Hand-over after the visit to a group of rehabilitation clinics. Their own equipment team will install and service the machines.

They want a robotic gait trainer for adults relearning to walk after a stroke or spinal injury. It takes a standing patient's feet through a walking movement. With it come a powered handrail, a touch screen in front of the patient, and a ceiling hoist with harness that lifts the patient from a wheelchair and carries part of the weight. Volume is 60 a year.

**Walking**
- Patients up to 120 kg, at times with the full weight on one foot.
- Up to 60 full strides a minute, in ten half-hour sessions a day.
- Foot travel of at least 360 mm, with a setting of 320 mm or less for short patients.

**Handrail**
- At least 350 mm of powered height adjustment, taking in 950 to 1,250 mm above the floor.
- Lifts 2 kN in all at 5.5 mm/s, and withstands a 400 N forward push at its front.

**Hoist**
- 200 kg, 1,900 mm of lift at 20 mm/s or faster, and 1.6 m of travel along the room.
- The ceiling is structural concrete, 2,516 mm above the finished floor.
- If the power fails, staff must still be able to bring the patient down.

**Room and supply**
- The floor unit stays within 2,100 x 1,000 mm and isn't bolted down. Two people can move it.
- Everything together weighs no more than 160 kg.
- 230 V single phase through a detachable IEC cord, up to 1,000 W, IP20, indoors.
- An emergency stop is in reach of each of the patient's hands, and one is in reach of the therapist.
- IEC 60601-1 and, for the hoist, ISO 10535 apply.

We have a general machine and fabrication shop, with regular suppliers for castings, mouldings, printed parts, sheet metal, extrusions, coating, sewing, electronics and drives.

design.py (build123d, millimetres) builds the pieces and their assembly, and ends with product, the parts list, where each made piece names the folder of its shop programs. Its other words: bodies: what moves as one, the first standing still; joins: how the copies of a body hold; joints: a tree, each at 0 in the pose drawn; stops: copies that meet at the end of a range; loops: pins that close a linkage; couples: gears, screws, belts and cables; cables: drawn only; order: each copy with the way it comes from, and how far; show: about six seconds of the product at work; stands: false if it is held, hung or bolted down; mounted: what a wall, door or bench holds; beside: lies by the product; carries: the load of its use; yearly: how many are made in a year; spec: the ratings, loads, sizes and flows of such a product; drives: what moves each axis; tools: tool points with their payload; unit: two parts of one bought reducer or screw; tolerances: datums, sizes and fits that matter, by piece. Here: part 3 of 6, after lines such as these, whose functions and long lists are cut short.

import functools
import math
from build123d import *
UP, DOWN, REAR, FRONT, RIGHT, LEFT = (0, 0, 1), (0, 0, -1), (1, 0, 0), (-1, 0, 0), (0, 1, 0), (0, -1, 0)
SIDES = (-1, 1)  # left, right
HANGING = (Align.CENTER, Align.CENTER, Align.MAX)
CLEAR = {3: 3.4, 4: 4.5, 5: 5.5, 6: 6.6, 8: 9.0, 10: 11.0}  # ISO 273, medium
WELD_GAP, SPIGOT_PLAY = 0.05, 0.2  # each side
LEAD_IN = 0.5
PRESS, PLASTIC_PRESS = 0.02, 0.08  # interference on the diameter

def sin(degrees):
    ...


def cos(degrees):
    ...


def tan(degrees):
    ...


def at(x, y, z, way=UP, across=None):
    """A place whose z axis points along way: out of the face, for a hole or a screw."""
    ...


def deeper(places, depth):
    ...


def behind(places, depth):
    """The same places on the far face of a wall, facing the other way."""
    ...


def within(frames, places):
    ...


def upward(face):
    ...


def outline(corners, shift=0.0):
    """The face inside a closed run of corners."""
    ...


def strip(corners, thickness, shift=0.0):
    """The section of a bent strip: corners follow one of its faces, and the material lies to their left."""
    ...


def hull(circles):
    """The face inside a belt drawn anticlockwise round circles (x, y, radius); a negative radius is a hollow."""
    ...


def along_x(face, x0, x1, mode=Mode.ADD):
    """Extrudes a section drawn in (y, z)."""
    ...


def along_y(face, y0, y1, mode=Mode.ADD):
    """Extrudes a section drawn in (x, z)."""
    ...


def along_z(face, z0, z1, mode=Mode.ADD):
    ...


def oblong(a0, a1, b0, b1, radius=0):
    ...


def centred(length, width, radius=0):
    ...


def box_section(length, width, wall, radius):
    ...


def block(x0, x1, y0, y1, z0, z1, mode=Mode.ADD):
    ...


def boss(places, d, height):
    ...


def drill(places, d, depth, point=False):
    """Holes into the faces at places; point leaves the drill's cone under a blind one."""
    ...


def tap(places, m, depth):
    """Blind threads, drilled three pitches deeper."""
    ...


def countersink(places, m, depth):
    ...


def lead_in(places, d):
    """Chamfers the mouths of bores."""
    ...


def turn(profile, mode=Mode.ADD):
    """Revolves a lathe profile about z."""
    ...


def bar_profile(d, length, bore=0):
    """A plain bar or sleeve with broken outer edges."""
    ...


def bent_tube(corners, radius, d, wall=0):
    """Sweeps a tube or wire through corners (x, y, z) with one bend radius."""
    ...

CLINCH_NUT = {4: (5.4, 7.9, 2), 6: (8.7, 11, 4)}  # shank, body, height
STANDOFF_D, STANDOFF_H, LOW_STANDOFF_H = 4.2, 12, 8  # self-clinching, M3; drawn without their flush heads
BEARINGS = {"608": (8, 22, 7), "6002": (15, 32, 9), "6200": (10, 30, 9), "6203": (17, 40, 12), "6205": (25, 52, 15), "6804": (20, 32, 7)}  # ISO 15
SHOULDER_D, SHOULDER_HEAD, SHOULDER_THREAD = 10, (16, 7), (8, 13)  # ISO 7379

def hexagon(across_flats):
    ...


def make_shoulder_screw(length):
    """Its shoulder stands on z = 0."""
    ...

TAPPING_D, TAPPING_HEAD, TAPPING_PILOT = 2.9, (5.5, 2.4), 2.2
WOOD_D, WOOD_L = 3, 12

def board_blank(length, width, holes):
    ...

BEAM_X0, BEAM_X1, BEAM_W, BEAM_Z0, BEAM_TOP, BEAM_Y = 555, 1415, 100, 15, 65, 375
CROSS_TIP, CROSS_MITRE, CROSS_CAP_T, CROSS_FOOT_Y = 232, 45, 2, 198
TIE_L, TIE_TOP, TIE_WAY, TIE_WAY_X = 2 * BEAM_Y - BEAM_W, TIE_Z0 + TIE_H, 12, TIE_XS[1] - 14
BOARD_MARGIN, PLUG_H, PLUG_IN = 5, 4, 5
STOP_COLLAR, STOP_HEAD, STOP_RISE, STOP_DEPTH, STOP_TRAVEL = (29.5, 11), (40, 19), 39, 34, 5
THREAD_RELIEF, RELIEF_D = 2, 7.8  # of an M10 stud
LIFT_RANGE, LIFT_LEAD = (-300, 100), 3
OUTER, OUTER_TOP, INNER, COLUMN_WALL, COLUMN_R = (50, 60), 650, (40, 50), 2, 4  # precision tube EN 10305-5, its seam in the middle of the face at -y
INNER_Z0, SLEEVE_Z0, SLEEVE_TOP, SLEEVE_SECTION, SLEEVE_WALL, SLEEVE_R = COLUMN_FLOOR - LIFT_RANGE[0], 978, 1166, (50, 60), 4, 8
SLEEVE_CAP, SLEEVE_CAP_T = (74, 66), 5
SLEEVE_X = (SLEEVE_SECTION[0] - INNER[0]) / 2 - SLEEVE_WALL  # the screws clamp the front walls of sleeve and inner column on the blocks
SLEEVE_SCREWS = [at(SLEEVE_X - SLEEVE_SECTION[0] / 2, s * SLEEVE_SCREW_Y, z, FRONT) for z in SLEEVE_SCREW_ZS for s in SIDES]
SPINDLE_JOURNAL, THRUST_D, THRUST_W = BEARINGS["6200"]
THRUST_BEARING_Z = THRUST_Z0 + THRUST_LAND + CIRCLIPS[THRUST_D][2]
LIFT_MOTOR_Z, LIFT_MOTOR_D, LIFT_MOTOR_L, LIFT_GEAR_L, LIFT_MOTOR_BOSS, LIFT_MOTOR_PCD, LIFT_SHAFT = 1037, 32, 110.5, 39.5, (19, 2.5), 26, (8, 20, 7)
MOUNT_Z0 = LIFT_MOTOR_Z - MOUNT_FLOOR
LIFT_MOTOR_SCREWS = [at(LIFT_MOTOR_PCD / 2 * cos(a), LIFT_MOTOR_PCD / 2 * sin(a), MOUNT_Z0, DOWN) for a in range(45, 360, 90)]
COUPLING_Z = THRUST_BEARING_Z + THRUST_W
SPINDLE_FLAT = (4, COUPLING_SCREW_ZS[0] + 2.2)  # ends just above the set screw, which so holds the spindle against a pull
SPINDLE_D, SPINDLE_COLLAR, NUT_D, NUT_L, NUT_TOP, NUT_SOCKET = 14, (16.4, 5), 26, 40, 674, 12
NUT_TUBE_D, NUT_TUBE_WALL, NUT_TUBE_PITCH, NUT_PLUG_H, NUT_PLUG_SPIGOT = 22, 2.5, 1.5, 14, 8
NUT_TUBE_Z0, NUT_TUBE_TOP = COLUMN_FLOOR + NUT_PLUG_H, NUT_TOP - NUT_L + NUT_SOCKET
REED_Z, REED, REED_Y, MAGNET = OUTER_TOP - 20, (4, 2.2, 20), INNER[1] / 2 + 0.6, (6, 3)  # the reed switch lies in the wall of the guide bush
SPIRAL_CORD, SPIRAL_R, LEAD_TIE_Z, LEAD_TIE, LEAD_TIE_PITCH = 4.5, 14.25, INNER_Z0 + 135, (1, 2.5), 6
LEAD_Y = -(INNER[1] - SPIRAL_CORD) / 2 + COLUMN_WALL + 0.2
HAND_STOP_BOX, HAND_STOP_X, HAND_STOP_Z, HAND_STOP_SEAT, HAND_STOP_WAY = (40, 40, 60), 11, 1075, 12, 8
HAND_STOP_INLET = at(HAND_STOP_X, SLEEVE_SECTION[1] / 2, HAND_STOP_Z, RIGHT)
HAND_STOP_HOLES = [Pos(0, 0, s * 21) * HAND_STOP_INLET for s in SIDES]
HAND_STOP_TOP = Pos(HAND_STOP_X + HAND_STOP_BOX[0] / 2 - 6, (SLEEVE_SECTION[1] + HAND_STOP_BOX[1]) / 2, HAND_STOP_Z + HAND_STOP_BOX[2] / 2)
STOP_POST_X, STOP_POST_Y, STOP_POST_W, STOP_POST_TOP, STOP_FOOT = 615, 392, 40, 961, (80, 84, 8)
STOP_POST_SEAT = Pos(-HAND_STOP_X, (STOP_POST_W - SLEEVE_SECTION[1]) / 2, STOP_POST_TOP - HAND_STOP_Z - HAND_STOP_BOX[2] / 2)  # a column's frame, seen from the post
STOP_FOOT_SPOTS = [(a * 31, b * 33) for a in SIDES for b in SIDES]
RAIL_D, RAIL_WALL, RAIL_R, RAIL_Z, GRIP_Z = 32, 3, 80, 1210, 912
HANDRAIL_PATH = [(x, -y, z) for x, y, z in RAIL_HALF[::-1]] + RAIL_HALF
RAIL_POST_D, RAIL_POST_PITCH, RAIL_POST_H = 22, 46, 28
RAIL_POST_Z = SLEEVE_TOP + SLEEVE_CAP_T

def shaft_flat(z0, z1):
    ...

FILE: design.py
def make_lead_screw():
    collar, top = NUT_TUBE_TOP - LIFT_RANGE[1], COUPLING_Z + 15
    with BuildPart() as screw:
        turn([(0, collar - SPINDLE_COLLAR[1]), (SPINDLE_COLLAR[0] / 2, collar - SPINDLE_COLLAR[1], 1), (SPINDLE_COLLAR[0] / 2, collar), (SPINDLE_D / 2, collar), (SPINDLE_D / 2, THRUST_BEARING_Z),
              (SPINDLE_JOURNAL / 2, THRUST_BEARING_Z), (SPINDLE_JOURNAL / 2, COUPLING_Z - 0.3), (LIFT_SHAFT[0] / 2 - 0.01, COUPLING_Z - 0.3), (LIFT_SHAFT[0] / 2 - 0.01, top, LEAD_IN), (0, top)])
        shaft_flat(*(COUPLING_Z + z for z in SPINDLE_FLAT))
    return screw.part


def make_lead_nut():
    bore = SPINDLE_D / 2 + 0.05
    with BuildPart() as nut:
        turn([(NUT_TUBE_D / 2, NUT_TOP - NUT_L), (NUT_D / 2, NUT_TOP - NUT_L), (NUT_D / 2, NUT_TOP, 1), (bore, NUT_TOP), (bore, NUT_TUBE_TOP), (NUT_TUBE_D / 2, NUT_TUBE_TOP)])
    return nut.part


def make_lift_motor():
    """The gearbox's face lies on z = 0 and the motor stands above it."""
    r, (boss_d, boss_h), encoder = LIFT_MOTOR_D / 2, LIFT_MOTOR_BOSS, LIFT_MOTOR_L - 14
    with BuildPart() as motor:
        turn([(LIFT_SHAFT[0] / 2 + 0.05, -boss_h), (boss_d / 2, -boss_h), (boss_d / 2, 0), (r, 0, 0.4), (r, LIFT_GEAR_L, 0.4), (r - 0.6, LIFT_GEAR_L), (r - 0.6, LIFT_GEAR_L + 1), (r - 0.1, LIFT_GEAR_L + 1),
              (r - 0.1, encoder, 1), (r - 2, encoder), (r - 2, LIFT_MOTOR_L), (0, LIFT_MOTOR_L), (0, 12), (LIFT_SHAFT[0] / 2 + 0.05, 12)])
        along_z(Pos(0, -7) * centred(15, 5), LIFT_MOTOR_L, LIFT_MOTOR_L + 4.5)  # ten-way plug, which also takes the hand stop's lead
        drill([Pos(0, 0, -MOUNT_Z0) * p for p in LIFT_MOTOR_SCREWS], 3, 7)  # M3
    return motor.part


def make_lift_motor_shaft():
    with BuildPart() as shaft:
        turn([(0, -LIFT_SHAFT[1]), (LIFT_SHAFT[0] / 2 - 0.01, -LIFT_SHAFT[1], 0.4), (LIFT_SHAFT[0] / 2 - 0.01, 11.9), (0, 11.9)])
        shaft_flat(-LIFT_SHAFT[1], -5)
    return shaft.part


def make_reed_switch():
    width, thick, length = REED
    with BuildPart() as switch:
        block(-width / 2, width / 2, REED_Y, REED_Y + thick, -length / 2, length / 2)
    return switch.part


def make_lead_tie():
    thick, width = LEAD_TIE
    y0, y1 = -INNER[1] / 2 - thick, LEAD_Y + SPIRAL_CORD / 2 + thick
    with BuildPart() as tie:
        along_z(Pos(0, (y0 + y1) / 2) * box_section(LEAD_TIE_PITCH + thick, y1 - y0, thick, thick + 0.4), -width / 2, width / 2)
    return tie.part


def make_hand_stop():
    length, width, height = HAND_STOP_BOX
    with BuildPart() as case:
        along_z(HAND_STOP_TOP * Pos(0, 0, -HAND_STOP_TOP.position.Z) * centred(length, width, 2), HAND_STOP_Z - height / 2, HAND_STOP_Z + height / 2)
        boss([HAND_STOP_TOP], *STOP_COLLAR)
        drill(deeper([HAND_STOP_TOP], -STOP_COLLAR[1]), 16.2, STOP_COLLAR[1])
        boss(behind([HAND_STOP_INLET], 0), HAND_STOP_WAY - 0.4, SLEEVE_WALL + COLUMN_WALL + 1)  # bush for the lead
        drill(deeper(HAND_STOP_HOLES, -width), 8, width - HAND_STOP_SEAT)
        drill(deeper(HAND_STOP_HOLES, -width), CLEAR[4], width)
    return case.part


def make_stop_post():
    with BuildPart() as post:
        along_z(box_section(STOP_POST_W, STOP_POST_W, SLEEVE_WALL, SLEEVE_R), BEAM_TOP + STOP_FOOT[2], STOP_POST_TOP)
        drill(within([STOP_POST_SEAT], HAND_STOP_HOLES), 4, SLEEVE_WALL)  # M4
        drill(within([STOP_POST_SEAT], [HAND_STOP_INLET]), HAND_STOP_WAY, SLEEVE_WALL)
    return post.part


def make_stop_post_foot():
    length, width, thick = STOP_FOOT
    with BuildPart() as plate:
        along_z(centred(length, width, 6), 0, thick)
        drill([at(x, y, thick) for x, y in STOP_FOOT_SPOTS], CLEAR[6], thick)
        drill([at(0, STOP_POST_Y - BEAM_Y, thick)], TIE_WAY, thick)
    return plate.part


def make_stop_post_cap():
    with BuildPart() as cap:
        along_z(centred(STOP_POST_W - SLEEVE_WALL, STOP_POST_W - SLEEVE_WALL, SLEEVE_R - 2), 0, CROSS_CAP_T)
    return cap.part


def make_column_sleeve():
    with BuildPart() as sleeve:
        along_z(Pos(SLEEVE_X, 0) * box_section(*SLEEVE_SECTION, SLEEVE_WALL, SLEEVE_R), SLEEVE_Z0, SLEEVE_TOP)
        drill(SLEEVE_SCREWS, CLEAR[5], SLEEVE_WALL + 1)
        drill(HAND_STOP_HOLES, 4, SLEEVE_WALL)  # M4
        drill([HAND_STOP_INLET], HAND_STOP_WAY, SLEEVE_WALL)
    return sleeve.part


def make_sleeve_cap():
    with BuildPart() as cap:
        along_z(centred(*SLEEVE_CAP, 6), 0, SLEEVE_CAP_T)
    return cap.part


RAIL_POST_PROFILE = bar_profile(RAIL_POST_D, RAIL_POST_H)


def make_handrail_post():
    with BuildPart() as post:
        turn(RAIL_POST_PROFILE)
        drill([at(RAIL_D, 0, RAIL_Z - RAIL_POST_Z, REAR)], RAIL_D, 2 * RAIL_D)
    return post.part


def make_handrail():
    with BuildPart() as rail:
        bent_tube(HANDRAIL_PATH, RAIL_R, RAIL_D, RAIL_WALL)
    return rail.part


def make_grip_plug():
    inside = (RAIL_D + PLASTIC_PRESS) / 2 - RAIL_WALL
    with BuildPart() as plug:
        revolve(Plane.XZ * outline([(inside - 2, -14), (inside, -14), (inside, 0), (RAIL_D / 2, 0), (RAIL_D / 2, 10, 9), (0, 10), (0, 3), (inside - 2, 3)]), Axis.Z)
    return plug.part


# ---------------------------------------------------------------- screen pedestal
# The body's frame lies at the lower edge of its front face: x across, y into the body, z along its lean.

PEDESTAL = Pos(-120, 429, 0) * Rot(0, 0, -38)
STAND_Z0, STAND_T, STAND_LEAN = 15, 20, 6
STAND_HALF = [(31, -10, 14), (44, 118, 150), (258, 250, 12), (218, 326, 12)]
STAND_WAIST = (0, 185, 210)
STAND_FEET = [at(s * 222, 283, STAND_Z0) for s in SIDES]
STAND_FOOT, STAND_FRONT_FOOT = (40, STAND_Z0, 8, 30), (60, STAND_Z0, 10, 35)
BODY_DEPTH, BODY_T, BODY_TOP, BODY_RISE = 45, 1.5, 1393, 5
BODY = Pos(0, 0, STAND_Z0 + STAND_T + BODY_RISE) * Rot(-STAND_LEAN, 0, 0)
BODY_FRAME = PEDESTAL * BODY
BODY_EDGE = [(26, 0), (40, 515, 5000), (97, 979, 700), (172, 1115, 6), (172, BODY_TOP - 5, 10), (70, BODY_TOP, 2000)]
BODY_OUTLINE = BODY_EDGE + [(-p[0], *p[1:]) for p in BODY_EDGE[::-1]]
SCREEN, SCREEN_Z, LENS_Z, LENS_D = (220, 142), 1257, 1336, 5
PANEL_PC, VESA = (262, 176, 43), 75  # VESA 75, M4
HATCH = [(-56, 945, 8), (56, 945, 8), (140, 1135, 8), (140, 1354, 8), (-140, 1354, 8), (-140, 1135, 8)]
HATCH_LAP = 16
HATCH_SCREWS = [at(s * x, BODY_DEPTH + BODY_T, z, RIGHT) for s in SIDES for x, z in ((40, 937), (148, 1160), (148, 1330))]
VESA_SCREWS = [at(a * VESA / 2, BODY_DEPTH + BODY_T, SCREEN_Z + b * VESA / 2, RIGHT) for a in SIDES for b in SIDES]
INSERT = [(-38, 952, 9), (38, 952, 9), (100, 1146, 9), (-100, 1146, 9)]
INSERT_T, POCKET, POCKET_DEPTH, POCKET_WALL = 10, (-28, 28, 984, 1076), 22, 2.5
INSERT_SCREWS = [at(x, BODY_T, z, RIGHT) for x, z in ((0, 964), (-70, 1128), (70, 1128))]
JACK, JACK_D = at(0, BODY_DEPTH + BODY_T, 1110, RIGHT), 12
STAND_BLOCK = (2 * BODY_EDGE[0][0] - 2 * BODY_T - 2 * WELD_GAP, BODY_DEPTH - 2 * BODY_T - 2 * WELD_GAP, 220)  # a solid post in the stem's foot, which also steadies it against a finger on the screen
STAND_SEAT_Y = BODY_DEPTH / 2 / cos(STAND_LEAN) - BODY_RISE * tan(STAND_LEAN)
STAND_SCREWS = [at(a * 16, STAND_SEAT_Y + b * 11, STAND_Z0, DOWN) for a in SIDES for b in SIDES]
STAND_FRONT = at(0, STAND_SEAT_Y, STAND_Z0)


def make_pedestal_base():
    with BuildPart() as base:
        along_z(outline(STAND_HALF + [STAND_WAIST] + [(-x, y, r) for x, y, r in STAND_HALF[::-1]]), STAND_Z0, STAND_Z0 + STAND_T)
        drill(deeper(STAND_FEET, -STAND_T), CLEAR[8], STAND_T)
        drill(deeper([STAND_FRONT], -STAND_T), CLEAR[10], STAND_T)
        countersink(STAND_SCREWS, 6, STAND_T)
    return base.part


def make_pedestal_block():
    seat = BODY.inverse()
    with BuildPart() as part:
        along_z(Pos(0, BODY_DEPTH / 2) * centred(*STAND_BLOCK[:2]), -2 * BODY_RISE, STAND_BLOCK[2])
        split(bisect_by=Plane(seat * Pos(0, 0, STAND_Z0 + STAND_T)), keep=Keep.TOP)
        tap([seat * p for p in deeper(STAND_SCREWS, STAND_T)], 6, 14)
        tap([seat * p for p in behind([STAND_FRONT], -STAND_T)], 10, 19)
    return part.part


def pocket_outline(grow):
    x0, x1, z0, z1 = POCKET
    return oblong(x0 - grow, x1 + grow, z0 - grow, z1 + grow, 4 + grow)


def make_pedestal_front():
    with BuildPart() as plate:
        along_y(outline(BODY_OUTLINE), 0, BODY_T)
        along_y(Pos(0, SCREEN_Z) * centred(*SCREEN, 2), 0, BODY_T, Mode.SUBTRACT)
        drill([at(0, 0, LENS_Z, LEFT)], LENS_D, BODY_T)
        along_y(pocket_outline(POCKET_WALL + 0.6), 0, BODY_T, Mode.SUBTRACT)
        drill(INSERT_SCREWS, CLEAR[3], BODY_T)
    return plate.part


def make_pedestal_back():
    with BuildPart() as plate:
        along_y(outline(BODY_OUTLINE), BODY_DEPTH - BODY_T, BODY_DEPTH)
        along_y(outline(HATCH), 0, BODY_DEPTH, Mode.SUBTRACT)
        drill(deeper(HATCH_SCREWS, BODY_T), CLINCH_NUT[4][0], BODY_T)
    return plate.part


def make_pedestal_side():
    with BuildPart() as side:
        along_y(strip(BODY_EDGE + [(WELD_GAP / 2, BODY_TOP)], BODY_T), BODY_T - BODY_DEPTH / 2, BODY_DEPTH / 2 - BODY_T)
    return side.part


def make_pedestal_hatch():
    with BuildPart() as hatch:
        along_y(outline(HATCH, -HATCH_LAP), BODY_DEPTH, BODY_DEPTH + BODY_T)
        drill(HATCH_SCREWS + VESA_SCREWS, CLEAR[4], BODY_T)
        drill([JACK], JACK_D + 0.2, BODY_T)
    return hatch.part


def make_pedestal_insert():
    with BuildPart() as insert:
        along_y(outline(INSERT), -INSERT_T, 0)
        fillet(insert.faces().sort_by(Axis.Y)[0].edges(), 3)
        along_y(pocket_outline(POCKET_WALL), 0, POCKET_DEPTH - INSERT_T + POCKET_WALL)
        along_y(pocket_outline(0), -INSERT_T, POCKET_DEPTH - INSERT_T, Mode.SUBTRACT)
        along_y(outline([(-52, 1086, 3), (52, 1086, 3), (58, 1134, 3), (-58, 1134, 3)]), POCKET_WALL - INSERT_T, 0, Mode.SUBTRACT)
        drill(deeper(INSERT_SCREWS, BODY_T), TAPPING_PILOT, INSERT_T - 1.5)
    return insert.part


def make_panel_computer():
    width, height, depth = PANEL_PC
    with BuildPart() as computer:
        along_y(centred(width, height, 6), -depth, 14 - depth)
        along_y(centred(width - 60, height - 50, 6), 14 - depth, 0)
        drill([at(a * VESA / 2, 0, b * VESA / 2, RIGHT) for a in SIDES for b in SIDES], 4, 9)  # M4
    return computer.part


def make_power_jack():
    with BuildPart() as jack:
        turn([(0, -14), (6, -14), (6, 0), (6.9, 0), (6.9, 2, 0.5), (3.15, 2), (3.15, -8), (1, -8), (1, 0), (0, 0)])
    return jack.part


# ---------------------------------------------------------------- ceiling rail and trolley

HOIST_X, HOIST_Z = 1141, 2346
HOIST = Pos(HOIST_X, 0, HOIST_Z)  # the hoist's frame lies in the middle of its shell
TRACK_X0, TRACK_X1, TRACK_Z, TRACK_H = -110, 1930, 2452, 58
TRACK_SECTION = [(9, 0), (22, 0, 5), (30, 29, 70), (22, TRACK_H, 5), (16, TRACK_H), (16, 52), (-16, 52), (-16, TRACK_H), (-22, TRACK_H, 5), (-30, 29, 70), (-22, 0, 5), (-9, 0),
                 (-9, 5), (-20.5, 5), (-24, 29), (-20.5, 47), (20.5, 47), (24, 29), (20.5, 5), (9, 5)]
TRACK_LIP_T, TRACK_ROOF, TRACK_DECK = 5, 47, 52
CEILING_PLATE, CEILING_HOLE_PITCH, CEILING_XS = (160, 30, 12), 110, (20, 910, 1800)
CEILING_SCREWS = [at(x, 0, TRACK_Z + TRACK_ROOF, DOWN) for x in CEILING_XS]
END_STOP, END_STOP_FACE, END_STOP_IN, BUFFER = (40, 39, 38), 25, 22, (20, 15, 6, 12)
STOP_PLATE = (20, 30, 8)  # slides in between the rail's ribs, under the ceiling, and takes the stop's bolt from below
END_STOPS = [at(x, 0, TRACK_Z + TRACK_ROOF, UP, way) for x, way in ((TRACK_X0 + END_STOP_IN, REAR), (TRACK_X1 - END_STOP_IN, FRONT))]
END_STOP_SCREWS = behind(END_STOPS, END_STOP[2])
BUFFER_SEAT = at(END_STOP_FACE, 0, -END_STOP[2] + 13, REAR)
TROLLEY_L, TROLLEY_T, TROLLEY_H, TROLLEY_BASE = 110, 14, 36, 72
TROLLEY_WHEEL_D, TROLLEY_WHEEL_W, TROLLEY_HUB, TROLLEY_AXLE = 34, 9, (12, 2.5), (8, 36)
TROLLEY_Z = TRACK_Z - HOIST_Z + TRACK_LIP_T + TROLLEY_WHEEL_D / 2
TROLLEY_LOW = TROLLEY_Z - 20
STEM_M, STEM_TAP, STEM_PIN = 10, 20, (3, TROLLEY_T)
STEM_PIN_PLACE = at(0, TROLLEY_T / 2, TROLLEY_LOW + 12, RIGHT)  # reamed through trolley and stem together, so that the stem can't unscrew
TROLLEY_AXLES = [at(s * TROLLEY_BASE / 2, 0, TROLLEY_Z, RIGHT) for s in SIDES]
TROLLEY_REACH = END_STOP_IN + END_STOP_FACE + BUFFER[1] + TROLLEY_L / 2
TROLLEY_RANGE = (TRACK_X0 + TROLLEY_REACH - HOIST_X, TRACK_X1 - TROLLEY_REACH - HOIST_X)


def make_ceiling_rail():
    with BuildPart() as rail:
        along_x(outline(TRACK_SECTION), TRACK_X0, TRACK_X1)
        drill([at(p.position.X, 0, TRACK_DECK) for p in CEILING_SCREWS + END_STOPS], CLEAR[8], TRACK_DECK - TRACK_ROOF)
    return rail.part


def make_ceiling_plate():
    length, width, thick = CEILING_PLATE
    with BuildPart() as plate:
        along_z(centred(length, width, 4), 0, thick)
        drill([at(0, 0, thick)], 8, thick)  # M8
        countersink([at(s * CEILING_HOLE_PITCH / 2, 0, 0, DOWN) for s in SIDES], 8, thick)  # for the ceiling's anchors
    return plate.part


def make_end_stop():
    length, width, height = END_STOP
    with BuildPart() as stop:
        along_x(oblong(-width / 2, width / 2, -height, 0), END_STOP_FACE - length, END_STOP_FACE)
        drill([at(0, 0, 0)], CLEAR[8], height)
        tap([BUFFER_SEAT], 6, 14)
    return stop.part


def make_stop_plate():
    length, width, thick = STOP_PLATE
    with BuildPart() as plate:
        along_z(centred(length, width), 0, thick)
        drill([at(0, 0, thick)], 8, thick)  # M8
    return plate.part


TROLLEY_SEAT = BEARINGS["608"][1] - PRESS  # M7, kept free of zinc
TROLLEY_OUTLINE = oblong(-TROLLEY_L / 2, TROLLEY_L / 2, TROLLEY_LOW, TROLLEY_LOW + TROLLEY_H, 4)


def make_trolley_body():
    with BuildPart() as body:
        along_y(TROLLEY_OUTLINE, -TROLLEY_T / 2, TROLLEY_T / 2)
        drill(deeper(TROLLEY_AXLES, -TROLLEY_T / 2), TROLLEY_SEAT, TROLLEY_T)
        lead_in(deeper(TROLLEY_AXLES, -TROLLEY_T / 2) + behind(TROLLEY_AXLES, TROLLEY_T / 2), TROLLEY_SEAT)
        tap([at(0, 0, TROLLEY_LOW, DOWN)], STEM_M, STEM_TAP)
        drill([STEM_PIN_PLACE], *STEM_PIN)
    return body.part


TROLLEY_WHEEL_PROFILE = [(TROLLEY_AXLE[0] / 2 - 0.03, 0, 0.3), (TROLLEY_HUB[0] / 2, 0), (TROLLEY_HUB[0] / 2, TROLLEY_HUB[1]), (TROLLEY_WHEEL_D / 2, TROLLEY_HUB[1], LEAD_IN),
                         (TROLLEY_WHEEL_D / 2, TROLLEY_HUB[1] + TROLLEY_WHEEL_W, LEAD_IN), (TROLLEY_AXLE[0] / 2 - 0.03, TROLLEY_HUB[1] + TROLLEY_WHEEL_W)]


def make_trolley_wheel():
    with BuildPart() as wheel:
        turn(TROLLEY_WHEEL_PROFILE)
    return wheel.part


# ---------------------------------------------------------------- hoist

SHELL_R, SHELL_H, SHELL_BAND, SHELL_T, SHELL_FLAT = 158, 63, 10, 2.5, -125
CHEEK_T, CHEEK_Y0, CHEEK_Y1 = 5, -23, 34  # inner faces of the two side plates
SPOOL_X, SPOOL_Z, SPOOL_CORE, SPOOL_FLANGE, TAPE_W, TAPE_COIL, TAPE_MEAN_R, TAPE_D = 38, 2, 38, 76, 35, 68, 28, 8
GEAR_MODULE, SPOOL_TEETH, PINION_TEETH, GEAR_W, BACKLASH, PINION_ANGLE = 1, 100, 22, 10, 0.08, 170
GEAR_CENTRES = GEAR_MODULE * (SPOOL_TEETH + PINION_TEETH) / 2
PINION_X, PINION_Z = SPOOL_X + GEAR_CENTRES * cos(PINION_ANGLE), SPOOL_Z + GEAR_CENTRES * sin(PINION_ANGLE)
MESH_WAY = (cos(PINION_ANGLE), 0, sin(PINION_ANGLE))
SPOOL_FRAME, PINION_FRAME = at(SPOOL_X, 0, SPOOL_Z, RIGHT, MESH_WAY), at(PINION_X, 0, PINION_Z, RIGHT, MESH_WAY) * Rot(0, 0, 180 / PINION_TEETH)
GEAR_Y1 = CHEEK_Y1 - 1
GEAR_Y0, SPOOL_Y0, TAPE_ROOM = GEAR_Y1 - GEAR_W, CHEEK_Y0 + 1, TAPE_W + 1
GEAR_PCD, ANCHOR_R, ANCHOR_PIN = 56, 23, (5, GEAR_Y0 - SPOOL_Y0)
GEAR_SCREWS = [at(GEAR_PCD / 2 * cos(a), GEAR_PCD / 2 * sin(a), GEAR_Y1) for a in range(30, 360, 60)]
TAPE_ANCHOR = at(ANCHOR_R, 0, GEAR_Y0)  # a pin through both flanges and the tape's sewn eye
SPOOL_BEARING = BEARINGS["6804"]
SPOOL_BEARING_YS = (SPOOL_Y0, GEAR_Y1 - SPOOL_BEARING[2])
SPOOL_JOURNAL, GUIDE_JOURNAL = 12, 6
PINION_L, PINION_SQUARE, PINION_CORNER, PINION_PILOT, PINION_FIT = 22, 10, 0.8, 10.2, 0.1  # the pinion sits on the square of the motor's shaft
GUIDE_D, GUIDE_NEEDLE, NEEDLE_PLAY, GUIDE_Z = 16, (8, 12, 10), 0.03, -47  # HK0810
GUIDE_FRAME = at(GUIDE_D / 2 + TAPE_D / 2, 0, GUIDE_Z, RIGHT)
GUIDE_HALF = TAPE_ROOM / 2 + 1
YOKE_X0, YOKE_X1, YOKE_Z0, YOKE_Z1, YOKE_SCREW_XS = -32, 8, 44.5, 56.5, (-24, -1)
CHEEK_OUTLINE = [(-80, -46, 6), (-12, -46, 20), (0, -56, 8), (26, -56, 20), (86, -48, 8), (86, 32, 20), (YOKE_X1 + 2, YOKE_Z1, 20), (YOKE_X0 - 2, YOKE_Z1, 10), (-80, 40, 10)]
SPACER_D, SPACER_SPOTS = 12, [(-68, -38), (77, -41)]
CHEEK_SPOTS = [(x, (YOKE_Z0 + YOKE_Z1) / 2) for x in YOKE_SCREW_XS] + SPACER_SPOTS
CHEEK_SCREWS = [at(x, y, z, way) for y, way in ((CHEEK_Y0 - CHEEK_T, LEFT), (CHEEK_Y1 + CHEEK_T, RIGHT)) for x, z in CHEEK_SPOTS]
WINCH_Y, WINCH_R, WINCH_DEPTH, WINCH_DROP, WINCH_MOTOR_D, WINCH_MOTOR_L, WINCH_PCD = CHEEK_Y1 + CHEEK_T, 32, 40, 27, 52, 132, 48
WORM_Y = WINCH_Y + WINCH_MOTOR_D / 2 + 1
HAND_WIND, HAND_WIND_KEY, HAND_WIND_WAY = at(WINCH_MOTOR_L, WORM_Y, -WINCH_DROP, REAR), 4, 6.5  # with no power at all, a hexagon key through the shell winds the patient down
WINCH_SCREWS = [at(PINION_X + WINCH_PCD / 2 * cos(a), CHEEK_Y1, PINION_Z + WINCH_PCD / 2 * sin(a), LEFT) for a in (90, 180, 270)]
BATTERY, BATTERY_PAD_T, HOOP_T, HOOP_W, HOOP_R, HOOP_XS, HOOP_FOOT = (178, 34, 60), 2, 1.5, 20, 3, (-45, 45), 15
BATTERY_Y = CHEEK_Y0 - CHEEK_T
HOOP_SCREWS = [at(x, BATTERY_Y - HOOP_T, s * (BATTERY[2] / 2 + 10.5), LEFT) for x in HOOP_XS for s in SIDES]

BRACKET_X, BRACKET_T, BRACKET_H, BRACKET_Y0, BRACKET_LEG = -92, 2, 64, -46, 36
BRACKET_SCREWS = [at(BRACKET_X + BRACKET_LEG - 10, WINCH_Y + BRACKET_T, z, RIGHT) for z in (-20, 22)]
HOIST_BOARD_L, HOIST_BOARD_W, HOIST_BOARD_Y = 110, 64, -3
HOIST_BOARD_HOLES = [(a * 35, b * (HOIST_BOARD_W / 2 - BOARD_MARGIN)) for a in SIDES for b in SIDES]
HOIST_BOARD_SEAT = at(BRACKET_X + BRACKET_T, HOIST_BOARD_Y, 0, FRONT)
HOIST_PLUGS = {"supply": (-55, -19.5), "handset": (-55, 1), "limit switches": (-55, 22), "motor": (55, 0)}
HOIST_BOARD_POSTS = [HOIST_BOARD_SEAT * Pos(x, y, 0) for x, y in HOIST_BOARD_HOLES]
STEM_D, STEM_NECK, STEM_STUD, STEM_TAIL, STEM_HOLE = 25, 16, 17, 25, 10.2
COVER_SCREWS = [at(-22, y, YOKE_Z1 + SHELL_T) for y in (-4, 15)]
LIP_H, RIM_SCREW_Z, LIP_ANGLES = 9, 5, (-112, 0, 112)
SHELL_SCREWS = [at(SHELL_R * cos(a), SHELL_R * sin(a), RIM_SCREW_Z, (cos(a), sin(a), 0), UP) for a in LIP_ANGLES]
MOUTH_D, MOUTH_NECK, MOUTH_Z, MOUTH_SLOT = 50, 44, -62, (TAPE_D + 1, TAPE_ROOM + 2)
LEAD_EXIT, CORD_EXIT, SEAT_Z, SEAT_T = (100, -64), (118, -48), -34, 3  # two sunk seats in the lower cover, for the handset's gland and the emergency cord's switch
GLAND_SEAT, CORD_SEAT = (at(*spot, SEAT_Z, DOWN) for spot in (LEAD_EXIT, CORD_EXIT))
GLAND_M, GLAND_BORE, CORD_NECK, CORD_BODY, CORD_ROD, CORD_TRAVEL = 12, 4, 10, (26, 42), 4, 8
BAND_T, BAND_H, BAND_GAP, BAND_HOLE = 2, 22, 40, 7
FASCIA = [(86, -13, 9), (86, 13, 9), (0, 52, 190), (-86, 13, 9), (-86, -13, 9), (0, -52, 190)]
FASCIA_T = 2
REED_X, REED_DROP, REED_L, REED_GAP = -3, 39, 38, 2
TAPE_SWITCHES = [at(REED_X, s * (TAPE_W / 2 + REED_GAP), -REED_DROP, (0, -s, 0)) for s in SIDES]  # top and end of the tape: each reads a magnet in its own edge
TAPE_SWITCH_NUTS = [at(REED_X, y, -REED_DROP, way) for y, way in ((BATTERY_Y, LEFT), (WINCH_Y, RIGHT))]


def gear_outline(teeth):
    """Involute teeth of 20 degrees, the first on +x."""
    pitch = GEAR_MODULE * teeth / 2
    base, root, tip = pitch * cos(20), pitch - 1.25 * GEAR_MODULE, pitch + GEAR_MODULE
    low = max(base, root)

    def flank(r, middle, way):
        pressure = math.acos(base / r)
        half = (math.pi * GEAR_MODULE - 2 * BACKLASH) / 4 / pitch + tan(20) - math.radians(20) - math.tan(pressure) + pressure
        return Vector(r, 0).rotate(Axis.Z, middle + way * math.degrees(half))

    edges = []
    for k in range(teeth):
        a, b = 360 * k / teeth, 360 * (k + 1) / teeth
        fall, rise = [flank(r, a, 1) for r in (tip, pitch, low)], [flank(r, b, -1) for r in (low, pitch, tip)]
        floor = [fall[-1], *([fall[-1] * (root / low), rise[0] * (root / low)] if low > root else []), rise[0]]
        edges += [Edge.make_three_point_arc(*fall), *[Edge.make_line(p, q) for p, q in zip(floor, floor[1:])], Edge.make_three_point_arc(*rise),
                  Edge.make_three_point_arc(rise[-1], Vector(tip, 0).rotate(Axis.Z, b), flank(tip, b, 1))]
    return upward(Face(Wire(edges)))


def cheek(y0):
    """A side plate of the hoist, with the seats of spool axle, tape guide and a reed switch."""
    along_y(outline(CHEEK_OUTLINE), y0, y0 + CHEEK_T)
    drill([at(x, y0, z, LEFT) for x, z in CHEEK_SPOTS], CLEAR[5], CHEEK_T)
    drill([at(SPOOL_X, y0, SPOOL_Z, LEFT)], SPOOL_JOURNAL, CHEEK_T)
    drill([at(GUIDE_FRAME.position.X, y0, GUIDE_Z, LEFT)], GUIDE_JOURNAL, CHEEK_T)
    drill([at(REED_X, y0, -REED_DROP, LEFT)], 8, CHEEK_T)  # M8


def make_battery_cheek():
    with BuildPart() as plate:
        cheek(BATTERY_Y)
        drill(deeper(HOOP_SCREWS, HOOP_T), 4, CHEEK_T)  # M4
    return plate.part


def make_motor_cheek():
    with BuildPart() as plate:
        cheek(CHEEK_Y1)
        drill([at(PINION_X, CHEEK_Y1, PINION_Z, LEFT)], 25, CHEEK_T)
        drill(WINCH_SCREWS, CLEAR[5], CHEEK_T)
        drill(deeper(BRACKET_SCREWS, BRACKET_T), 4, CHEEK_T)  # M4
    return plate.part


def make_hoist_yoke():
    with BuildPart() as yoke:
        along_y(oblong(YOKE_X0, YOKE_X1, YOKE_Z0, YOKE_Z1), CHEEK_Y0, CHEEK_Y1)
        drill([at(0, 0, YOKE_Z1)], STEM_HOLE, YOKE_Z1 - YOKE_Z0)
        tap(deeper(CHEEK_SCREWS[:2] + CHEEK_SCREWS[4:6], CHEEK_T), 5, 9)
        drill(deeper(COVER_SCREWS, SHELL_T), 4, YOKE_Z1 - YOKE_Z0)  # M4
    return yoke.part


SPACER_PROFILE, SPACER_TAP = bar_profile(SPACER_D, CHEEK_Y1 - CHEEK_Y0), (5, 10)


def make_cheek_spacer():
    with BuildPart() as spacer:
        turn(SPACER_PROFILE)
        tap([at(0, 0, 0, DOWN), at(0, 0, CHEEK_Y1 - CHEEK_Y0)], *SPACER_TAP)
    return spacer.part


STEM_TOP = TRACK_Z - HOIST_Z - 2
STEM_PROFILE = [(0, YOKE_Z1 - STEM_TAIL), (STEM_M / 2, YOKE_Z1 - STEM_TAIL, 1), (STEM_M / 2, YOKE_Z1), (STEM_D / 2, YOKE_Z1, LEAD_IN), (STEM_D / 2, STEM_TOP, LEAD_IN), (STEM_NECK / 2, STEM_TOP),
                (STEM_NECK / 2, TROLLEY_LOW), (RELIEF_D / 2, TROLLEY_LOW), (RELIEF_D / 2, TROLLEY_LOW + THREAD_RELIEF), (STEM_M / 2, TROLLEY_LOW + THREAD_RELIEF),
                (STEM_M / 2, TROLLEY_LOW + STEM_STUD, 1), (0, TROLLEY_LOW + STEM_STUD)]


def make_hoist_stem():
    with BuildPart() as stem:
        turn(STEM_PROFILE)
        drill([STEM_PIN_PLACE], *STEM_PIN)
    return stem.part


SPOOL_SEAT, SPOOL_BORE, GEAR_HUB = SPOOL_BEARING[1] - PRESS, 28, 40
SPOOL_PROFILE = [(SPOOL_SEAT / 2, SPOOL_Y0, 0.3), (SPOOL_FLANGE / 2, SPOOL_Y0, LEAD_IN), (SPOOL_FLANGE / 2, -TAPE_ROOM / 2), (SPOOL_CORE / 2, -TAPE_ROOM / 2), (SPOOL_CORE / 2, TAPE_ROOM / 2),
                 (SPOOL_FLANGE / 2, TAPE_ROOM / 2), (SPOOL_FLANGE / 2, GEAR_Y0, LEAD_IN), (GEAR_HUB / 2, GEAR_Y0), (GEAR_HUB / 2, GEAR_Y1, LEAD_IN), (SPOOL_SEAT / 2, GEAR_Y1, 0.3),
                 (SPOOL_SEAT / 2, SPOOL_BEARING_YS[1]), (SPOOL_BORE / 2, SPOOL_BEARING_YS[1]), (SPOOL_BORE / 2, SPOOL_Y0 + SPOOL_BEARING[2]), (SPOOL_SEAT / 2, SPOOL_Y0 + SPOOL_BEARING[2])]


def make_tape_spool():
    with BuildPart() as spool:
        turn(SPOOL_PROFILE)
        drill(deeper(GEAR_SCREWS, GEAR_W), 4, GEAR_Y0 - TAPE_ROOM / 2)  # M4
        drill([TAPE_ANCHOR], *ANCHOR_PIN)
    return spool.part


def make_tape_coil():
    with BuildPart() as coil:
        turn([(SPOOL_CORE / 2, -TAPE_W / 2), (TAPE_COIL / 2, -TAPE_W / 2), (TAPE_COIL / 2, TAPE_W / 2), (SPOOL_CORE / 2, TAPE_W / 2)])
        drill([TAPE_ANCHOR], *ANCHOR_PIN)
    return coil.part


GEAR_BORE = GEAR_HUB + 0.04


def make_spool_gear():
    with BuildPart() as gear:
        along_z(gear_outline(SPOOL_TEETH), GEAR_Y0, GEAR_Y1)
        drill([at(0, 0, GEAR_Y1)], GEAR_BORE, GEAR_W)
        countersink(GEAR_SCREWS, 4, GEAR_W)
    return gear.part


PINION_Y0 = GEAR_Y1 - PINION_L


def make_hoist_pinion():
    with BuildPart() as pinion:
        along_z(gear_outline(PINION_TEETH), PINION_Y0, GEAR_Y1)
        drill([at(0, 0, GEAR_Y1)], PINION_PILOT, PINION_L)
        along_z(centred(PINION_SQUARE, PINION_SQUARE, PINION_CORNER), PINION_Y0, GEAR_Y1, Mode.SUBTRACT)
    return pinion.part


def axle_profile(journal, steps):
    """An axle between the cheeks; steps are (radius, y) from the battery side."""
    r, y0, y1 = journal / 2 - 0.015, CHEEK_Y0 - CHEEK_T + 0.5, CHEEK_Y1 + CHEEK_T - 0.5
    return [(0, y0), (r, y0, LEAD_IN), (r, CHEEK_Y0 + 0.1), *steps, (r, CHEEK_Y1 - 0.1), (r, y1, LEAD_IN), (0, y1)]


SPOOL_AXLE_PROFILE = axle_profile(SPOOL_JOURNAL, [(10, CHEEK_Y0 + 0.1, 0.3), (10, SPOOL_Y0 + SPOOL_BEARING[2]), (11.5, SPOOL_Y0 + SPOOL_BEARING[2]), (11.5, SPOOL_BEARING_YS[1]), (10, SPOOL_BEARING_YS[1]), (10, CHEEK_Y1 - 0.1, 0.3)])
GUIDE_AXLE_R, GUIDE_CLIP, GUIDE_CLIP_Y = GUIDE_NEEDLE[0] / 2, (7.6, 11, 0.8), GUIDE_HALF + 0.3  # DIN 471 8 x 0.8
GUIDE_AXLE_PROFILE = axle_profile(GUIDE_JOURNAL, [(GUIDE_AXLE_R, CHEEK_Y0 + 0.1, 0.3), (GUIDE_AXLE_R, GUIDE_CLIP_Y), (GUIDE_CLIP[0] / 2, GUIDE_CLIP_Y), (GUIDE_CLIP[0] / 2, GUIDE_CLIP_Y + 0.9),
                                                  (GUIDE_AXLE_R, GUIDE_CLIP_Y + 0.9), (GUIDE_AXLE_R, CHEEK_Y1 - 0.1, 0.3)])
GUIDE_Y0 = CHEEK_Y0 + 0.4
GUIDE_SEAT, GUIDE_BORE = GUIDE_NEEDLE[1] - PRESS, 10
GUIDE_PROFILE = [(GUIDE_SEAT / 2, GUIDE_Y0, 0.3), (GUIDE_D / 2, GUIDE_Y0, LEAD_IN), (GUIDE_D / 2, GUIDE_HALF, LEAD_IN), (GUIDE_SEAT / 2, GUIDE_HALF, 0.3), (GUIDE_SEAT / 2, GUIDE_HALF - GUIDE_NEEDLE[2]),
                 (GUIDE_BORE / 2, GUIDE_HALF - GUIDE_NEEDLE[2]), (GUIDE_BORE / 2, GUIDE_Y0 + GUIDE_NEEDLE[2]), (GUIDE_SEAT / 2, GUIDE_Y0 + GUIDE_NEEDLE[2])]


def make_spool_axle():
    with BuildPart() as axle:
        turn(SPOOL_AXLE_PROFILE)
    return axle.part


def make_guide_axle():
    with BuildPart() as axle:
        turn(GUIDE_AXLE_PROFILE)
    return axle.part


def make_guide_clip():
    bore, d, thick = GUIDE_CLIP
    with BuildPart() as clip:
        turn([(bore / 2, 0), (d / 2, 0), (d / 2, thick), (bore / 2, thick)])
        block(-0.5, 0.5, -d, 0, 0, thick, Mode.SUBTRACT)
    return clip.part


def make_tape_guide():
    with BuildPart() as roller:
        turn(GUIDE_PROFILE)
    return roller.part


WINCH_COLLAR = 16


def make_hoist_motor():
    """Worm gear motor with its brake; the origin lies on the output's axis."""
    with BuildPart() as motor:
        boss([at(0, WINCH_Y, 0, RIGHT)], 2 * WINCH_R, WINCH_DEPTH)
        boss([at(-WINCH_R + 6, WORM_Y, -WINCH_DROP, REAR)], 26, 2 * WINCH_R)  # worm
        boss([at(WINCH_R + 2, WORM_Y, -WINCH_DROP, REAR)], WINCH_MOTOR_D, WINCH_MOTOR_L - WINCH_R - 22)
        boss([at(WINCH_MOTOR_L - 20, WORM_Y, -WINCH_DROP, REAR)], 36, 20)  # brake
        extrude(HAND_WIND * hexagon(HAND_WIND_KEY), amount=-8, mode=Mode.SUBTRACT)
        boss([at(0, WINCH_Y, 0, LEFT)], 24.9, 3)
        drill([Pos(-PINION_X, CHEEK_T, -PINION_Z) * p for p in WINCH_SCREWS], 5, 10)  # M5
        drill([at(0, WINCH_Y - 3, 0, LEFT)], WINCH_COLLAR + 0.1, WINCH_DEPTH - 3)
    return motor.part


def make_hoist_motor_shaft():
    end, flats = PINION_Y0 + 0.4, PINION_SQUARE - PINION_FIT
    with BuildPart() as shaft:
        boss([at(0, 0, GEAR_Y1)], WINCH_COLLAR, WINCH_Y + WINCH_DEPTH - 6.1 - GEAR_Y1)
        along_z(centred(flats, flats, PINION_CORNER + 0.2), end, GEAR_Y1)
        chamfer(shaft.faces().sort_by(Axis.Z)[0].edges(), LEAD_IN)
        drill([at(0, 0, end, DOWN)], 4, 11)  # M4
    return shaft.part


def make_battery():
    length, width, height = BATTERY
    with BuildPart() as battery:
        along_x(oblong(-width, 0, -height / 2, height / 2, 2), -length / 2, length / 2)
        for s in SIDES:
            along_z(Pos(s * (length / 2 - 12), -width / 2) * centred(0.8, 4.8), height / 2, height / 2 + 6)  # tabs
    return battery.part


BATTERY_PITCH = BATTERY[1] + BATTERY_PAD_T
HOOP_DEPTH = 2 * BATTERY_PITCH + HOOP_T


def make_battery_hoop():
    half = BATTERY[2] / 2 + 0.3
    with BuildPart() as hoop:
        along_x(strip([(0, -half - HOOP_FOOT - HOOP_T), (0, -half, HOOP_R), (HOOP_T - HOOP_DEPTH, -half, HOOP_R - HOOP_T), (HOOP_T - HOOP_DEPTH, half, HOOP_R - HOOP_T), (0, half, HOOP_R), (0, half + HOOP_FOOT + HOOP_T)], HOOP_T),
                -HOOP_W / 2, HOOP_W / 2)
        drill([Pos(-HOOP_XS[0], -BATTERY_Y, 0) * p for p in HOOP_SCREWS[:2]], CLEAR[4], HOOP_T)
    return hoop.part


def make_battery_pad():
    with BuildPart() as pad:
        along_y(centred(HOOP_XS[1] - HOOP_XS[0] + HOOP_W, BATTERY[2] - 8, 2), -BATTERY_PAD_T, 0)
    return pad.part


def make_board_bracket():
    with BuildPart() as bracket:
        along_z(strip([(BRACKET_X + BRACKET_LEG, WINCH_Y + BRACKET_T), (BRACKET_X, WINCH_Y + BRACKET_T, 2 * BRACKET_T), (BRACKET_X, BRACKET_Y0)], BRACKET_T), -BRACKET_H / 2, BRACKET_H / 2)
        drill(BRACKET_SCREWS, CLEAR[4], BRACKET_T)
        drill(deeper(HOIST_BOARD_POSTS, -BRACKET_T), STANDOFF_D, BRACKET_T)
    return bracket.part


def make_hoist_board():
    with BuildPart() as board:
        board_blank(HOIST_BOARD_L, HOIST_BOARD_W, HOIST_BOARD_HOLES)
    return board.part


def shell_form(inset, z0):
    """The upper half of the hoist's shell, solid, drawn inset from its outside."""
    r, rise = SHELL_R - inset, SHELL_H - SHELL_BAND - inset
    with BuildPart() as form:
        with BuildSketch(Plane.XZ):
            with BuildLine():
                Polyline((0, SHELL_BAND + rise), (0, z0), (r, z0), (r, SHELL_BAND))
                EllipticalCenterArc((0, SHELL_BAND), r, rise, start_angle=0, arc_size=90)
            make_face()
        revolve(axis=Axis.Z)
        block(-SHELL_R, SHELL_FLAT + inset, -SHELL_R, SHELL_R, z0, SHELL_H, Mode.SUBTRACT)
    return form.part


def make_upper_cover():
    with BuildPart() as cover:
        add(shell_form(0, 0))
        add(shell_form(SHELL_T, -1), mode=Mode.SUBTRACT)
        boss(deeper(COVER_SCREWS, SHELL_T), 13, 2 * SHELL_T)
        drill(deeper(COVER_SCREWS, -5), 8.5, 5)
        drill(COVER_SCREWS, CLEAR[4], SHELL_T)
        drill([at(0, 0, SHELL_H + 1)], STEM_D + 1, SHELL_H)
        with Locations(*SHELL_SCREWS):
            Cone(0.5, WOOD_D + 0.5, WOOD_D, align=HANGING, mode=Mode.SUBTRACT)
        drill(SHELL_SCREWS, CLEAR[3], 2 * SHELL_T)
    return cover.part


def make_lower_cover():
    lip = SHELL_R - SHELL_T - 0.4
    with BuildPart() as cover:
        add(shell_form(0, 0), rotation=(180, 0, 0))
        add(shell_form(SHELL_T, -1), rotation=(180, 0, 0), mode=Mode.SUBTRACT)
        with BuildPart() as rim:
            turn([(lip - 2, -4), (SHELL_R - 1, -8), (SHELL_R - 1, -0.3), (lip, -0.3), (lip, LIP_H, LEAD_IN), (lip - 2, LIP_H)])
            block(-SHELL_R, SHELL_FLAT + 8, -SHELL_R, SHELL_R, -SHELL_H, SHELL_H, Mode.SUBTRACT)
        boss(deeper(SHELL_SCREWS, WOOD_L + 1), 7, WOOD_L - SHELL_T - 0.5)
        drill(deeper(SHELL_SCREWS, SHELL_T), TAPPING_PILOT, WOOD_L)
        boss([at(0, 0, MOUTH_Z)], MOUTH_D + 2, 4)
        block(-SHELL_R, SHELL_R, -SHELL_R, SHELL_R, -SHELL_H - 1, MOUTH_Z, Mode.SUBTRACT)
        drill([at(0, 0, MOUTH_Z, DOWN)], MOUTH_NECK + 0.4, 10)
        with BuildPart():
            boss(deeper([GLAND_SEAT, CORD_SEAT], SEAT_T), 25, SHELL_H)
            add(shell_form(SHELL_T / 2, 0), rotation=(180, 0, 0), mode=Mode.INTERSECT)
        drill(deeper([GLAND_SEAT, CORD_SEAT], -SHELL_H), 20, SHELL_H)
        drill([GLAND_SEAT], GLAND_M + 0.4, SEAT_T)
        drill([CORD_SEAT], CORD_NECK + 0.4, SEAT_T)
        drill(deeper([Pos(PINION_X, 0, PINION_Z) * HAND_WIND], -SHELL_R / 2), HAND_WIND_WAY, SHELL_R / 2)
    return cover.part


def make_tape_mouth():
    with BuildPart() as mouth:
        turn([(0, -3), (MOUTH_D / 2, -3, 2), (MOUTH_D / 2, 0), (MOUTH_NECK / 2, 0), (MOUTH_NECK / 2, 4, LEAD_IN), (0, 4)])
        along_z(centred(*MOUTH_SLOT, 3), -3, 4, Mode.SUBTRACT)
    return mouth.part


def make_hoist_band():
    with BuildPart() as band:
        with BuildSketch(Plane.XZ.rotated((0, 0, 180 + BAND_GAP))):
            with Locations((SHELL_R + BAND_T / 2, 0)):
                Rectangle(BAND_T, BAND_H)
        revolve(axis=Axis.Z, revolution_arc=360 - 2 * BAND_GAP)
        drill(deeper(SHELL_SCREWS, -2 * BAND_T), BAND_HOLE, 3 * BAND_T)  # for the driver
    return band.part


def make_hoist_fascia():
    with BuildPart() as fascia:
        along_x(outline(FASCIA), SHELL_FLAT - FASCIA_T, SHELL_FLAT)
    return fascia.part


def make_lead_gland():
    with BuildPart() as gland:
        along_z(hexagon(15), 0, 5)
        turn([(0, -SEAT_T - 6), (GLAND_M / 2, -SEAT_T - 6, 0.6), (GLAND_M / 2, 0), (7, 0), (7, 13, 2.5), (0, 13)])
        drill([at(0, 0, 13)], GLAND_BORE, 30)
    return gland.part


def make_cord_switch():
    """Its neck passes the cover along +z, and its body stands inside."""
    d, height = CORD_BODY
    with BuildPart() as switch:
        turn([(0, -SEAT_T - height), (d / 2, -SEAT_T - height, 2), (d / 2, -SEAT_T, 1), (CORD_NECK / 2, -SEAT_T), (CORD_NECK / 2, 6, LEAD_IN), (0, 6)])
        drill([at(0, 0, 6)], CORD_ROD + 0.1, 6 + 2 * CORD_TRAVEL)
    return switch.part


def make_cord_rod():
    with BuildPart() as rod:
        turn([(0, -2 * CORD_TRAVEL), (CORD_ROD / 2, -2 * CORD_TRAVEL), (CORD_ROD / 2, 12, 1), (0, 12)])
    return rod.part


def make_cord_handle():
    with BuildPart() as handle:
        turn([(0, -45), (9, -45, 2), (3, 0, 1), (0, 0)])
    return handle.part


HANDSET_Z = 1180


def make_handset():
    with BuildPart() as handset:
        along_z(centred(22, 46, 9), -150, -22)
        turn([(0, -22), (7, -22), (4, 0), (0, 0)])
        boss([at(-11, 0, z, FRONT) for z in (-45, -72, -99)], 17, 2)  # up, down, stop
    return handset.part


# ---------------------------------------------------------------- spreader and harness
# Their frame lies in the middle of the spreader's hub: x along the bar, y through the patient.

SPREADER_Z, SPREADER_TURN = 1952, -60
SPREADER = Pos(HOIST_X, 0, SPREADER_Z) * Rot(0, 0, SPREADER_TURN)
BOTH_ENDS = [Rot(0, 0, 180), Rot(0, 0, 0)]
SPREADER_D, SPREADER_WALL, SPREADER_R, SPREADER_KNEE, SPREADER_SLOPE, SPREADER_RUN = 30, 6, 400, 130, 21, 128
COLLAR_D, COLLAR_L, COLLAR_SPIGOT, COLLAR_FLAT = 40, 42, 14, 18
WELD_BEVEL = 4  # the arms are butt-welded through their whole wall, with the spigots as backing
SPREADER_PATH = [(COLLAR_L / 2, 0, 0), (SPREADER_KNEE, 0, 0), (SPREADER_KNEE + SPREADER_RUN * cos(SPREADER_SLOPE), 0, -SPREADER_RUN * sin(SPREADER_SLOPE))]
TIP_D, TIP_L, TIP_SPIGOT = 22, 66, 20
TIP_FRAME = at(*SPREADER_PATH[-1], (cos(SPREADER_SLOPE), 0, -sin(SPREADER_SLOPE)), RIGHT)
STRAP_LEAN, LOOP_WIRE, LOOP_W, LOOP_DROP, LOOP_RISE, LOOP_R = 16, 8, 46, 44, 17, 12
LOOP_FRAME = Pos((TIP_FRAME * Pos(0, 0, TIP_L / 2)).position) * Rot(0, STRAP_LEAN, 0)
LOOP_PATH = [(-LOOP_W / 2, 0, LOOP_RISE), (-LOOP_W / 2, 0, -LOOP_DROP), (LOOP_W / 2, 0, -LOOP_DROP), (LOOP_W / 2, 0, LOOP_RISE)]
SWIVEL_L, SWIVEL_RING = 35, (10.1, 24, 5.75)  # a needle thrust bearing between its two washers
EYE_PIN, EYE_PIN_Z = (2.5, 18), 8  # through eye nut and swivel pin, so that they can't unscrew
EYE_BASE, EYE_R, EYE_WIRE, HOOK_L, HOOK_WIRE, HOOK_RADII = (20, 12), 14, 8, 70, 7, (8.5, 14)
EYE_Z = COLLAR_FLAT + 0.5
SWIVEL_LOW = EYE_Z - SWIVEL_L
SWIVEL_SEAT = SWIVEL_LOW + SWIVEL_RING[2]
EYE_FRAME = Pos(0, 0, EYE_Z) * Rot(0, 0, 60)
HOOK_FRAME = EYE_FRAME * Pos(0, 0, EYE_BASE[1] + 2 * EYE_R - 2 - EYE_WIRE / 2 - HOOK_WIRE / 2) * Rot(0, 0, 90)
VEST_W, VEST_DEPTH, VEST_R, VEST_T, VEST_TOP, VEST_H, VEST_GAP = 326, 216, 58, 4, -742, 196, 3
VEST_PAD_T = 8
WEB_T, WEB_W, BELT_WEB_W, BINDING_W = 2, 25, 38, 15
VEST_BELT_ZS = (VEST_TOP - BELT_WEB_W, VEST_TOP - 140)
WEB_Y = VEST_DEPTH / 2 + WEB_T  # outside the belts
SLING_EYE, SLING_KNEE, SLING_LAP, SLING_W, SLING_FLARE = 30, 652, 75, 22, (200, 230)
SLING_FRAME, SLING_Y = LOOP_FRAME * Pos(0, 0, -LOOP_DROP), WEB_Y + WEB_T  # the shoulder straps land on the leg webbing
SLING_SPREAD = math.degrees(math.atan2(SLING_Y - 0.1, SLING_KNEE - SLING_EYE))
SLING_LEG = Pos(0, -0.1, -SLING_EYE) * Rot(-SLING_SPREAD, 0, 0)
SLING_BUCKLE, SLING_TAIL = 300, 180  # four buckles part the vest from the spreader, and each takes up 250 of its shoulder strap
GRAB_AT, GRAB_L, GRAB_LAP, GRAB_W, GRAB_TILT = 135, 70, 25, 20, 18
LEG_X, LEG_LOW, LEG_R = 82, -1140, 42
LEG_PAD_W, LEG_PAD_T, TAIL_END = 60, 4, -1190
BUCKLE_T, BUCKLE_BAR, BUCKLE_Z, SEWN_LAP = 8, 4, VEST_TOP - VEST_H - 42, 58
BELT_BUCKLE_X, BELT_LAP = 18, 40

COLLAR_PROFILE = [(0, -COLLAR_L / 2 - COLLAR_SPIGOT), (SPREADER_D / 2 - SPREADER_WALL - SPIGOT_PLAY, -COLLAR_L / 2 - COLLAR_SPIGOT, 1), (SPREADER_D / 2 - SPREADER_WALL - SPIGOT_PLAY, -COLLAR_L / 2), (COLLAR_D / 2, -COLLAR_L / 2, 1)]
COLLAR_PROFILE += [(p[0], -p[1], *p[2:]) for p in COLLAR_PROFILE[::-1]]
SWIVEL_BORES = (SHOULDER_D + 0.2, SWIVEL_RING[1] + 0.5, EYE_BASE[0] + 2)


def make_spreader_collar():
    """Its axis is z; x points up."""
    with BuildPart() as collar:
        turn(COLLAR_PROFILE)
        drill([at(COLLAR_D / 2, 0, 0, REAR)], SWIVEL_BORES[0], COLLAR_D)
        drill([at(-COLLAR_D / 2, 0, 0, FRONT)], SWIVEL_BORES[1], COLLAR_D / 2 + SWIVEL_SEAT)
        drill([at(COLLAR_D / 2, 0, 0, REAR)], SWIVEL_BORES[2], COLLAR_D / 2 - COLLAR_FLAT)
    return collar.part


def make_spreader_arm():
    with BuildPart() as arm:
        bent_tube(SPREADER_PATH, SPREADER_R, SPREADER_D, SPREADER_WALL)
        chamfer([edge for end in arm.faces().filter_by(GeomType.PLANE) for edge in end.outer_wire().edges()], WELD_BEVEL)
    return arm.part


TIP_PROFILE = [(0, -TIP_SPIGOT), (SPREADER_D / 2 - SPREADER_WALL - SPIGOT_PLAY, -TIP_SPIGOT, 1), (SPREADER_D / 2 - SPREADER_WALL - SPIGOT_PLAY, 0), (TIP_D / 2, 0), (TIP_D / 2, TIP_L, 1.5), (0, TIP_L)]
TIP_HOLES = [TIP_FRAME.inverse() * LOOP_FRAME * Pos(s * LOOP_W / 2, 0, LOOP_RISE) for s in SIDES]


def make_spreader_tip():
    with BuildPart() as tip:
        turn(TIP_PROFILE)
        drill(TIP_HOLES, LOOP_WIRE + 0.2, 2 * LOOP_RISE)
    return tip.part


def make_strap_loop():
    with BuildPart() as loop:
        bent_tube(LOOP_PATH, LOOP_R, LOOP_WIRE)
    return loop.part


def make_eye_nut():
    with BuildPart() as nut:
        turn([(0, 0), (EYE_BASE[0] / 2, 0), (EYE_BASE[0] / 2 - 1, EYE_BASE[1]), (0, EYE_BASE[1])])
        with Locations(at(0, 0, EYE_BASE[1] + EYE_R - 2, RIGHT)):
            Torus(EYE_R, EYE_WIRE / 2)
        drill([at(0, 0, 0, DOWN)], 8, EYE_BASE[1] + 4)  # M8
        drill([at(0, EYE_BASE[0] / 2, EYE_PIN_Z, RIGHT)], EYE_PIN[0], EYE_BASE[0])
    return nut.part


def make_swivel_pin():
    with BuildPart() as pin:
        add(make_shoulder_screw(SWIVEL_L))
        drill([at(0, SHOULDER_D / 2, -EYE_PIN_Z, RIGHT)], EYE_PIN[0], SHOULDER_D)
    return pin.part


def make_snap_hook():
    small, large = HOOK_RADII
    path = (Plane.XZ * hull([(0, small, small), (0, HOOK_L - HOOK_WIRE - large, large)])).outer_wire()
    with BuildPart() as hook:
        sweep(Face(Wire.make_circle(HOOK_WIRE / 2, Plane(path @ 0, z_dir=path % 0))), path)
    return hook.part


def girth(grow):
    """Corners of a band round the patient, anticlockwise from the front opening."""
    x, y, r = VEST_W / 2 + grow, VEST_DEPTH / 2 + grow, VEST_R + grow
    return [(VEST_GAP / 2, -y), (x, -y, r), (x, y, r), (-x, y, r), (-x, -y, r), (-VEST_GAP / 2, -y)]


def make_harness_vest():
    with BuildPart() as vest:
        along_z(strip(girth(0), VEST_T), -VEST_H, 0)
    return vest.part


def make_vest_pad():
    with BuildPart() as pad:
        along_z(strip(girth(-VEST_T), VEST_PAD_T), -VEST_H, 0)
    return pad.part


def bar_reach(web):
    """From a buckle's middle to either of its bars."""
    return web / 2 + 9.5


def round_the_bar(foot, way, out, back, sewn=False):
    """Corners of webbing that comes along way to foot, under a buckle's bar, turns out round the bar and runs back; a sewn end lies down on its own strap."""
    def corner(on, off, *radius):
        return (foot[0] + way[0] * on + out[0] * off, foot[1] + way[1] * on + out[1] * off, *radius)

    r, down = BUCKLE_BAR / 2 + WEB_T, 2 * WEB_T + 0.1
    return [corner(r, 0, r), corner(r, 2 * r, r)] + ([corner(-5, 2 * r, 8), corner(-17, down, 8), corner(-back, down)] if sewn else [corner(-back, 2 * r)])
